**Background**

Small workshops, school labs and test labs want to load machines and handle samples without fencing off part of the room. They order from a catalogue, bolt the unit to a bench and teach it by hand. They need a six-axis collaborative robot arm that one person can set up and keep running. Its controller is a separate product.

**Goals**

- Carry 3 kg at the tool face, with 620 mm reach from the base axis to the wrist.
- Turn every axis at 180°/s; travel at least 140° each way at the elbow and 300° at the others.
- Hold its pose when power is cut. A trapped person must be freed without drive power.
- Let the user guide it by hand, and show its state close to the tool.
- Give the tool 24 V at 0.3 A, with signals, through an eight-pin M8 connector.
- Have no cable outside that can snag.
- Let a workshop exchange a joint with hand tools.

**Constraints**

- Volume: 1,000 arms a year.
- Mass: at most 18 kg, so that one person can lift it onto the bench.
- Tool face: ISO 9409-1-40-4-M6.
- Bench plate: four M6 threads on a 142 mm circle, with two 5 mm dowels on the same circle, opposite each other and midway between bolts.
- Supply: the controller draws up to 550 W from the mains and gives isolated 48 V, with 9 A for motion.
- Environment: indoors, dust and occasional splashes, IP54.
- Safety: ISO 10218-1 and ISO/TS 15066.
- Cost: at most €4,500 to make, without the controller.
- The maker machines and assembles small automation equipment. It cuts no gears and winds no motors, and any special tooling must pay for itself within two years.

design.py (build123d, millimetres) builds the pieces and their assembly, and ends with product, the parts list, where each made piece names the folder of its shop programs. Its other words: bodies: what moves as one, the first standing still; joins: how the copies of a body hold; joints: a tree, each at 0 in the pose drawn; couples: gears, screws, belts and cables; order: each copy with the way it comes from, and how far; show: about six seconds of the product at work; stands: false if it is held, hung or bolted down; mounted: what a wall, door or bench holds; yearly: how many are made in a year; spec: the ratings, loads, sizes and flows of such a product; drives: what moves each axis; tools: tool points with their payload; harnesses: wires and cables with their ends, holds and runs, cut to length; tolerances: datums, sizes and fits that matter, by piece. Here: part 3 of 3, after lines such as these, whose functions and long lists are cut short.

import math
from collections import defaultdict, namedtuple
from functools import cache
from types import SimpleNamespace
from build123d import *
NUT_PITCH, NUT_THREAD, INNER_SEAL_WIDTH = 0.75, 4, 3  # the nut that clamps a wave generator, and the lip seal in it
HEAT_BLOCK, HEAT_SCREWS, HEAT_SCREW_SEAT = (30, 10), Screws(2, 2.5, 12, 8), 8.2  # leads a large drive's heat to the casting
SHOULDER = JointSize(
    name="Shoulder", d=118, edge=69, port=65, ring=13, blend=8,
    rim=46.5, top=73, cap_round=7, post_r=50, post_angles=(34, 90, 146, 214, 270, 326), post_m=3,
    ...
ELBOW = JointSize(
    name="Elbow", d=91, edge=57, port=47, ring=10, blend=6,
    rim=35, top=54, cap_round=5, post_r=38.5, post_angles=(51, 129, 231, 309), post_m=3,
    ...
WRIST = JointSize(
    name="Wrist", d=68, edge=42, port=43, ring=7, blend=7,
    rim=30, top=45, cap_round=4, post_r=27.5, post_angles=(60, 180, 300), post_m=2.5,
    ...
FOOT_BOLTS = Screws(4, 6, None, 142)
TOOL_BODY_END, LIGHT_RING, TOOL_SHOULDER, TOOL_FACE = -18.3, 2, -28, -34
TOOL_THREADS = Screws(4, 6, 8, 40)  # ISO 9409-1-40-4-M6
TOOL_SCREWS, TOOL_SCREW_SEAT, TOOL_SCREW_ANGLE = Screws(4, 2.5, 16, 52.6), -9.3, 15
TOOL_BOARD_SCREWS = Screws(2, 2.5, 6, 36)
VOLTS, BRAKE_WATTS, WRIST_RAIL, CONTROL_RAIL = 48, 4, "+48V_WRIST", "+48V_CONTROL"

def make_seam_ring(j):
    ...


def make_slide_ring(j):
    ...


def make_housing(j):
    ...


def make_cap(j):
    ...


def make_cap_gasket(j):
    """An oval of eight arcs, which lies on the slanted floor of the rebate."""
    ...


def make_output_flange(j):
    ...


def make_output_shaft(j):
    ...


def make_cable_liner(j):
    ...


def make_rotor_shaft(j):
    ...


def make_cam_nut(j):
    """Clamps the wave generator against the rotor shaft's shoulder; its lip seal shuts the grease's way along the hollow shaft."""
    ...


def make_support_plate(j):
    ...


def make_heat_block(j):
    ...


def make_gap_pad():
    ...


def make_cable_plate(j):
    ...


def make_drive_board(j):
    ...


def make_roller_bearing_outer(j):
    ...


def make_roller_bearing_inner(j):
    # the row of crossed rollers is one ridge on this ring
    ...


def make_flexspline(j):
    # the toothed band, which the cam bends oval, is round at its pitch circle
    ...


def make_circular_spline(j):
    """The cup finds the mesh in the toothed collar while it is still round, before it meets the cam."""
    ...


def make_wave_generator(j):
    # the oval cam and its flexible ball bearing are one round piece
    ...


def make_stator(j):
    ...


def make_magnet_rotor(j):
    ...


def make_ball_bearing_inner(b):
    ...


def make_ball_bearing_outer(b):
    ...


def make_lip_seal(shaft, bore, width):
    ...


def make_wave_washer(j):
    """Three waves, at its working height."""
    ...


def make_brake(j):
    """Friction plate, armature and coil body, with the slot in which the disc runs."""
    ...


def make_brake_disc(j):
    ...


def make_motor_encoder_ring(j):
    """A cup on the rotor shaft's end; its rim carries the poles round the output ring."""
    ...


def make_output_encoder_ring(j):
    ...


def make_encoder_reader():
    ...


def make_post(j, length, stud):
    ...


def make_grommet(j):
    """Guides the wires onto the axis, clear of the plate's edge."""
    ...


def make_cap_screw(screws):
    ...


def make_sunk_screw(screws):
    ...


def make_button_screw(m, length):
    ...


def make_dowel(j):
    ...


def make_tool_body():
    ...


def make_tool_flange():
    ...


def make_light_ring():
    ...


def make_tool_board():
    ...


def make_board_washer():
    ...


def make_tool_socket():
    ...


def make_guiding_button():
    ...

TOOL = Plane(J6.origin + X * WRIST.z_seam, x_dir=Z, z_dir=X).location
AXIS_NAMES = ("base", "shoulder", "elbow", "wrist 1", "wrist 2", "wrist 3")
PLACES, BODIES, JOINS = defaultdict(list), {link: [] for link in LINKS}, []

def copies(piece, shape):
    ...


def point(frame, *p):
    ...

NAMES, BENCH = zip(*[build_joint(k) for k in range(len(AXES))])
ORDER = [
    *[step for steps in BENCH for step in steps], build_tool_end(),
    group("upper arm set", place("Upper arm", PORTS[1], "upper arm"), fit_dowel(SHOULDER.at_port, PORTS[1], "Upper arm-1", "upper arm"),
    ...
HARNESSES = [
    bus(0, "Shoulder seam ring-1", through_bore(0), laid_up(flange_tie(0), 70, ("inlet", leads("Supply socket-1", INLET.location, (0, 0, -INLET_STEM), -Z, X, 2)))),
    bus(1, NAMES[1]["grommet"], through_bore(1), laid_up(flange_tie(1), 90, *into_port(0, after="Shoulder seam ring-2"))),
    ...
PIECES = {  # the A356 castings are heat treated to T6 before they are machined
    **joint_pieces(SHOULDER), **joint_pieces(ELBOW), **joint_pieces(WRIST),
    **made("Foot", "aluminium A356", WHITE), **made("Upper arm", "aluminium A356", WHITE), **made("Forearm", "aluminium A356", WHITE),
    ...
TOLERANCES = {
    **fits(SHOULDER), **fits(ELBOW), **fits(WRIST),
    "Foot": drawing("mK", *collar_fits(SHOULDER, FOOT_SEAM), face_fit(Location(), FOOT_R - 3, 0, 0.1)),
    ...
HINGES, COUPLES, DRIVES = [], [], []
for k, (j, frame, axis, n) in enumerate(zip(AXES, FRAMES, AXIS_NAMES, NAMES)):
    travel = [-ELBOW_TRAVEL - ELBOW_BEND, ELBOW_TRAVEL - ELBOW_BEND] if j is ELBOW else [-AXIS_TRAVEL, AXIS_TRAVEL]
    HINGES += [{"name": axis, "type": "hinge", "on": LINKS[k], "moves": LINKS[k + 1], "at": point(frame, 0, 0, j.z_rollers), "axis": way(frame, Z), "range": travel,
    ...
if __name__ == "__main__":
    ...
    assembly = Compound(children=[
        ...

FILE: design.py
        *copies("Shoulder circular spline", make_circular_spline(SHOULDER)),  # Shoulder circular spline
        *copies("Shoulder wave generator", make_wave_generator(SHOULDER)),  # Shoulder wave generator
        *copies("Shoulder motor stator", make_stator(SHOULDER)),  # Shoulder motor stator
        *copies("Shoulder motor rotor", make_magnet_rotor(SHOULDER)),  # Shoulder motor rotor
        *copies("Shoulder rotor bearing outer ring", make_ball_bearing_outer(SHOULDER.front)),  # Shoulder rotor bearing outer ring
        *copies("Shoulder rotor bearing inner ring", make_ball_bearing_inner(SHOULDER.front)),  # Shoulder rotor bearing inner ring
        *copies("Shoulder guide bearing outer ring", make_ball_bearing_outer(SHOULDER.guide)),  # Shoulder guide bearing outer ring
        *copies("Shoulder guide bearing inner ring", make_ball_bearing_inner(SHOULDER.guide)),  # Shoulder guide bearing inner ring
        *copies("Shoulder rotor lip seal", make_lip_seal(SHOULDER.front.bore, SHOULDER.seal, SHOULDER.seal_width)),  # Shoulder rotor lip seal
        *copies("Shoulder output lip seal", make_lip_seal(SHOULDER.land, SHOULDER.output_seal, SHOULDER.output_seal_width)),  # Shoulder output lip seal
        *copies("Shoulder inner lip seal", make_lip_seal(SHOULDER.tube, SHOULDER.inner_seal, INNER_SEAL_WIDTH)),  # Shoulder inner lip seal
        *copies("Shoulder wave washer", make_wave_washer(SHOULDER)),  # Shoulder wave washer
        *copies("Shoulder brake", make_brake(SHOULDER)),  # Shoulder brake
        *copies("Shoulder brake disc", make_brake_disc(SHOULDER)),  # Shoulder brake disc
        *copies("Shoulder motor encoder ring", make_motor_encoder_ring(SHOULDER)),  # Shoulder motor encoder ring
        *copies("Shoulder output encoder ring", make_output_encoder_ring(SHOULDER)),  # Shoulder output encoder ring
        *copies("Shoulder grommet", make_grommet(SHOULDER)),  # Shoulder grommet
        *copies("Shoulder lower post", make_post(SHOULDER, SHOULDER.z_board - SHOULDER.z_posts, SHOULDER.post_stud)),  # Shoulder lower post
        *copies("Shoulder upper post", make_post(SHOULDER, SHOULDER.upper_post, SHOULDER.upper_stud)),  # Shoulder upper post
        *copies("Shoulder hub screw, thread lock", make_cap_screw(SHOULDER.cup_screws)),  # Shoulder hub screw, thread lock
        *copies("Shoulder rim screw, thread lock", make_cap_screw(SHOULDER.gear_screws)),  # Shoulder rim screw, thread lock
        *copies("Shoulder brake screw, thread lock", make_cap_screw(SHOULDER.brake_screws)),  # Shoulder brake screw, thread lock
        *copies("Shoulder seam screw, thread lock", make_sunk_screw(SHOULDER.seam_screws)),  # Shoulder seam screw, thread lock
        *copies("Elbow housing", make_housing(ELBOW)),  # Elbow housing
        *copies("Elbow cap", make_cap(ELBOW)),  # Elbow cap
        *copies("Elbow cap gasket", make_cap_gasket(ELBOW)),  # Elbow cap gasket
        *copies("Elbow seam ring", make_seam_ring(ELBOW)),  # Elbow seam ring
        *copies("Elbow slide ring", make_slide_ring(ELBOW)),  # Elbow slide ring
        *copies("Elbow output flange", make_output_flange(ELBOW)),  # Elbow output flange
        *copies("Elbow hollow output shaft", make_output_shaft(ELBOW)),  # Elbow hollow output shaft
        *copies("Elbow cable liner", make_cable_liner(ELBOW)),  # Elbow cable liner
        *copies("Elbow rotor shaft", make_rotor_shaft(ELBOW)),  # Elbow rotor shaft
        *copies("Elbow cam nut", make_cam_nut(ELBOW)),  # Elbow cam nut
        *copies("Elbow heat block", make_heat_block(ELBOW)),  # Elbow heat block
        *copies("Elbow bearing support plate", make_support_plate(ELBOW)),  # Elbow bearing support plate
        *copies("Elbow cable plate", make_cable_plate(ELBOW)),  # Elbow cable plate
        *copies("Elbow drive board", make_drive_board(ELBOW)),  # Elbow drive board
        *copies("Elbow crossed roller bearing outer ring", make_roller_bearing_outer(ELBOW)),  # Elbow crossed roller bearing outer ring
        *copies("Elbow crossed roller bearing inner ring", make_roller_bearing_inner(ELBOW)),  # Elbow crossed roller bearing inner ring
        *copies("Elbow flexspline", make_flexspline(ELBOW)),  # Elbow flexspline
        *copies("Elbow circular spline", make_circular_spline(ELBOW)),  # Elbow circular spline
        *copies("Elbow wave generator", make_wave_generator(ELBOW)),  # Elbow wave generator
        *copies("Elbow motor stator", make_stator(ELBOW)),  # Elbow motor stator
        *copies("Elbow motor rotor", make_magnet_rotor(ELBOW)),  # Elbow motor rotor
        *copies("Elbow rotor bearing outer ring", make_ball_bearing_outer(ELBOW.front)),  # Elbow rotor bearing outer ring
        *copies("Elbow rotor bearing inner ring", make_ball_bearing_inner(ELBOW.front)),  # Elbow rotor bearing inner ring
        *copies("Elbow guide bearing outer ring", make_ball_bearing_outer(ELBOW.guide)),  # Elbow guide bearing outer ring
        *copies("Elbow guide bearing inner ring", make_ball_bearing_inner(ELBOW.guide)),  # Elbow guide bearing inner ring
        *copies("Elbow rotor lip seal", make_lip_seal(ELBOW.front.bore, ELBOW.seal, ELBOW.seal_width)),  # Elbow rotor lip seal
        *copies("Elbow output lip seal", make_lip_seal(ELBOW.land, ELBOW.output_seal, ELBOW.output_seal_width)),  # Elbow output lip seal
        *copies("Elbow inner lip seal", make_lip_seal(ELBOW.tube, ELBOW.inner_seal, INNER_SEAL_WIDTH)),  # Elbow inner lip seal
        *copies("Elbow wave washer", make_wave_washer(ELBOW)),  # Elbow wave washer
        *copies("Elbow brake", make_brake(ELBOW)),  # Elbow brake
        *copies("Elbow brake disc", make_brake_disc(ELBOW)),  # Elbow brake disc
        *copies("Elbow motor encoder ring", make_motor_encoder_ring(ELBOW)),  # Elbow motor encoder ring
        *copies("Elbow output encoder ring", make_output_encoder_ring(ELBOW)),  # Elbow output encoder ring
        *copies("Elbow grommet", make_grommet(ELBOW)),  # Elbow grommet
        *copies("Elbow lower post", make_post(ELBOW, ELBOW.z_board - ELBOW.z_posts, ELBOW.post_stud)),  # Elbow lower post
        *copies("Elbow upper post", make_post(ELBOW, ELBOW.upper_post, ELBOW.upper_stud)),  # Elbow upper post
        *copies("Elbow hub screw, thread lock", make_cap_screw(ELBOW.cup_screws)),  # Elbow hub screw, thread lock
        *copies("Elbow rim screw, thread lock", make_cap_screw(ELBOW.gear_screws)),  # Elbow rim screw, thread lock
        *copies("Elbow brake screw, thread lock", make_cap_screw(ELBOW.brake_screws)),  # Elbow brake screw, thread lock
        *copies("Elbow seam screw, thread lock", make_sunk_screw(ELBOW.seam_screws)),  # Elbow seam screw, thread lock
        *copies("Wrist housing", make_housing(WRIST)),  # Wrist housing
        *copies("Wrist cap", make_cap(WRIST)),  # Wrist cap
        *copies("Wrist cap gasket", make_cap_gasket(WRIST)),  # Wrist cap gasket
        *copies("Wrist seam ring", make_seam_ring(WRIST)),  # Wrist seam ring
        *copies("Wrist slide ring", make_slide_ring(WRIST)),  # Wrist slide ring
        *copies("Wrist output flange", make_output_flange(WRIST)),  # Wrist output flange
        *copies("Wrist hollow output shaft", make_output_shaft(WRIST)),  # Wrist hollow output shaft
        *copies("Wrist cable liner", make_cable_liner(WRIST)),  # Wrist cable liner
        *copies("Wrist rotor shaft", make_rotor_shaft(WRIST)),  # Wrist rotor shaft
        *copies("Wrist cam nut", make_cam_nut(WRIST)),  # Wrist cam nut
        *copies("Wrist bearing support plate", make_support_plate(WRIST)),  # Wrist bearing support plate
        *copies("Wrist cable plate", make_cable_plate(WRIST)),  # Wrist cable plate
        *copies("Wrist drive board", make_drive_board(WRIST)),  # Wrist drive board
        *copies("Wrist crossed roller bearing outer ring", make_roller_bearing_outer(WRIST)),  # Wrist crossed roller bearing outer ring
        *copies("Wrist crossed roller bearing inner ring", make_roller_bearing_inner(WRIST)),  # Wrist crossed roller bearing inner ring
        *copies("Wrist flexspline", make_flexspline(WRIST)),  # Wrist flexspline
        *copies("Wrist circular spline", make_circular_spline(WRIST)),  # Wrist circular spline
        *copies("Wrist wave generator", make_wave_generator(WRIST)),  # Wrist wave generator
        *copies("Wrist motor stator", make_stator(WRIST)),  # Wrist motor stator
        *copies("Wrist motor rotor", make_magnet_rotor(WRIST)),  # Wrist motor rotor
        *copies("Wrist rotor bearing outer ring", make_ball_bearing_outer(WRIST.front)),  # Wrist rotor bearing outer ring
        *copies("Wrist rotor bearing inner ring", make_ball_bearing_inner(WRIST.front)),  # Wrist rotor bearing inner ring
        *copies("Wrist rear rotor bearing outer ring", make_ball_bearing_outer(WRIST.rear)),  # Wrist rear rotor bearing outer ring
        *copies("Wrist rear rotor bearing inner ring", make_ball_bearing_inner(WRIST.rear)),  # Wrist rear rotor bearing inner ring
        *copies("Wrist guide bearing outer ring", make_ball_bearing_outer(WRIST.guide)),  # Wrist guide bearing outer ring
        *copies("Wrist guide bearing inner ring", make_ball_bearing_inner(WRIST.guide)),  # Wrist guide bearing inner ring
        *copies("Wrist rotor lip seal", make_lip_seal(WRIST.front.bore, WRIST.seal, WRIST.seal_width)),  # Wrist rotor lip seal
        *copies("Wrist output lip seal", make_lip_seal(WRIST.land, WRIST.output_seal, WRIST.output_seal_width)),  # Wrist output lip seal
        *copies("Wrist inner lip seal", make_lip_seal(WRIST.tube, WRIST.inner_seal, INNER_SEAL_WIDTH)),  # Wrist inner lip seal
        *copies("Wrist wave washer", make_wave_washer(WRIST)),  # Wrist wave washer
        *copies("Wrist brake", make_brake(WRIST)),  # Wrist brake
        *copies("Wrist brake disc", make_brake_disc(WRIST)),  # Wrist brake disc
        *copies("Wrist motor encoder ring", make_motor_encoder_ring(WRIST)),  # Wrist motor encoder ring
        *copies("Wrist output encoder ring", make_output_encoder_ring(WRIST)),  # Wrist output encoder ring
        *copies("Wrist grommet", make_grommet(WRIST)),  # Wrist grommet
        *copies("Wrist lower post", make_post(WRIST, WRIST.z_board - WRIST.z_posts, WRIST.post_stud)),  # Wrist lower post
        *copies("Wrist upper post", make_post(WRIST, WRIST.upper_post, WRIST.upper_stud)),  # Wrist upper post
        *copies("Wrist hub screw, thread lock", make_cap_screw(WRIST.cup_screws)),  # Wrist hub screw, thread lock
        *copies("Wrist rim screw, thread lock", make_cap_screw(WRIST.gear_screws)),  # Wrist rim screw, thread lock
        *copies("Wrist brake screw, thread lock", make_cap_screw(WRIST.brake_screws)),  # Wrist brake screw, thread lock
        *copies("Wrist seam screw, thread lock", make_sunk_screw(WRIST.seam_screws)),  # Wrist seam screw, thread lock
        *copies("Thermal gap pad", make_gap_pad()),  # Thermal gap pad
        *copies("Heat block screw, thread lock", make_cap_screw(HEAT_SCREWS)),  # Heat block screw, thread lock
        *copies("Encoder reader", make_encoder_reader()),  # Encoder reader
        *copies("Large dowel", make_dowel(SHOULDER)),  # Large dowel
        *copies("Small dowel", make_dowel(WRIST)),  # Small dowel
        *copies("Large sealing screw", make_button_screw(SHOULDER.post_m, SHOULDER.cap_screw)),  # Large sealing screw
        *copies("Small sealing screw", make_button_screw(WRIST.post_m, WRIST.cap_screw)),  # Small sealing screw
        *copies("Tool body", make_tool_body()),  # Tool body
        *copies("Tool flange", make_tool_flange()),  # Tool flange
        *copies("Light ring", make_light_ring()),  # Light ring
        *copies("Tool board", make_tool_board()),  # Tool board
        *copies("Board washer", make_board_washer()),  # Board washer
        *copies("Tool board screw, thread lock", make_button_screw(TOOL_BOARD_SCREWS.m, TOOL_BOARD_SCREWS.length)),  # Tool board screw, thread lock
        *copies("Tool body screw, thread lock", make_cap_screw(TOOL_SCREWS)),  # Tool body screw, thread lock
        *copies("Tool socket", make_tool_socket()),  # Tool socket
        *copies("Guiding button", make_guiding_button()),  # Guiding button
    ])

product = {
    "name": "Six-axis collaborative robot arm",
    "yearly": 1000,
    "pieces": PIECES,
    "bodies": BODIES,
    "joins": JOINS,
    "joints": HINGES,
    "couples": COUPLES,
    "drives": DRIVES,
    "tools": [{"on": "Tool flange-1", "at": point(TOOL, 0, 0, TOOL_FACE), "payload_kg": 3}],
    "harnesses": HARNESSES,
    "order": ORDER,
    "tolerances": TOLERANCES,
    "stands": False,
    "mounted": ["Foot-1"],
    "show": [{"move": dict(zip(AXIS_NAMES, pose)), "seconds": seconds} for pose, seconds in (
        ((-30, 55, -10, -45, 0, -130), 1.2), ((-30, 85, 10, 5, 0, -180), 0.8), ((-30, 55, -10, -45, 0, -110), 0.7),
        ((110, 55, -35, -70, 70, 50), 1.4), ((110, 100, -20, -10, 0, 180), 1.2), ((0, 0, 0, 0, 0, 0), 1.6))],
    "spec": {"grams": 14000,
             "volts": VOLTS, "watts": 550,  # the most that the controller draws from the mains
             "mates": [["Tool flange-1", f"PCD {TOOL_THREADS.circle}"], ["Foot-1", f"PCD {FOOT_BOLTS.circle}"]]},
}
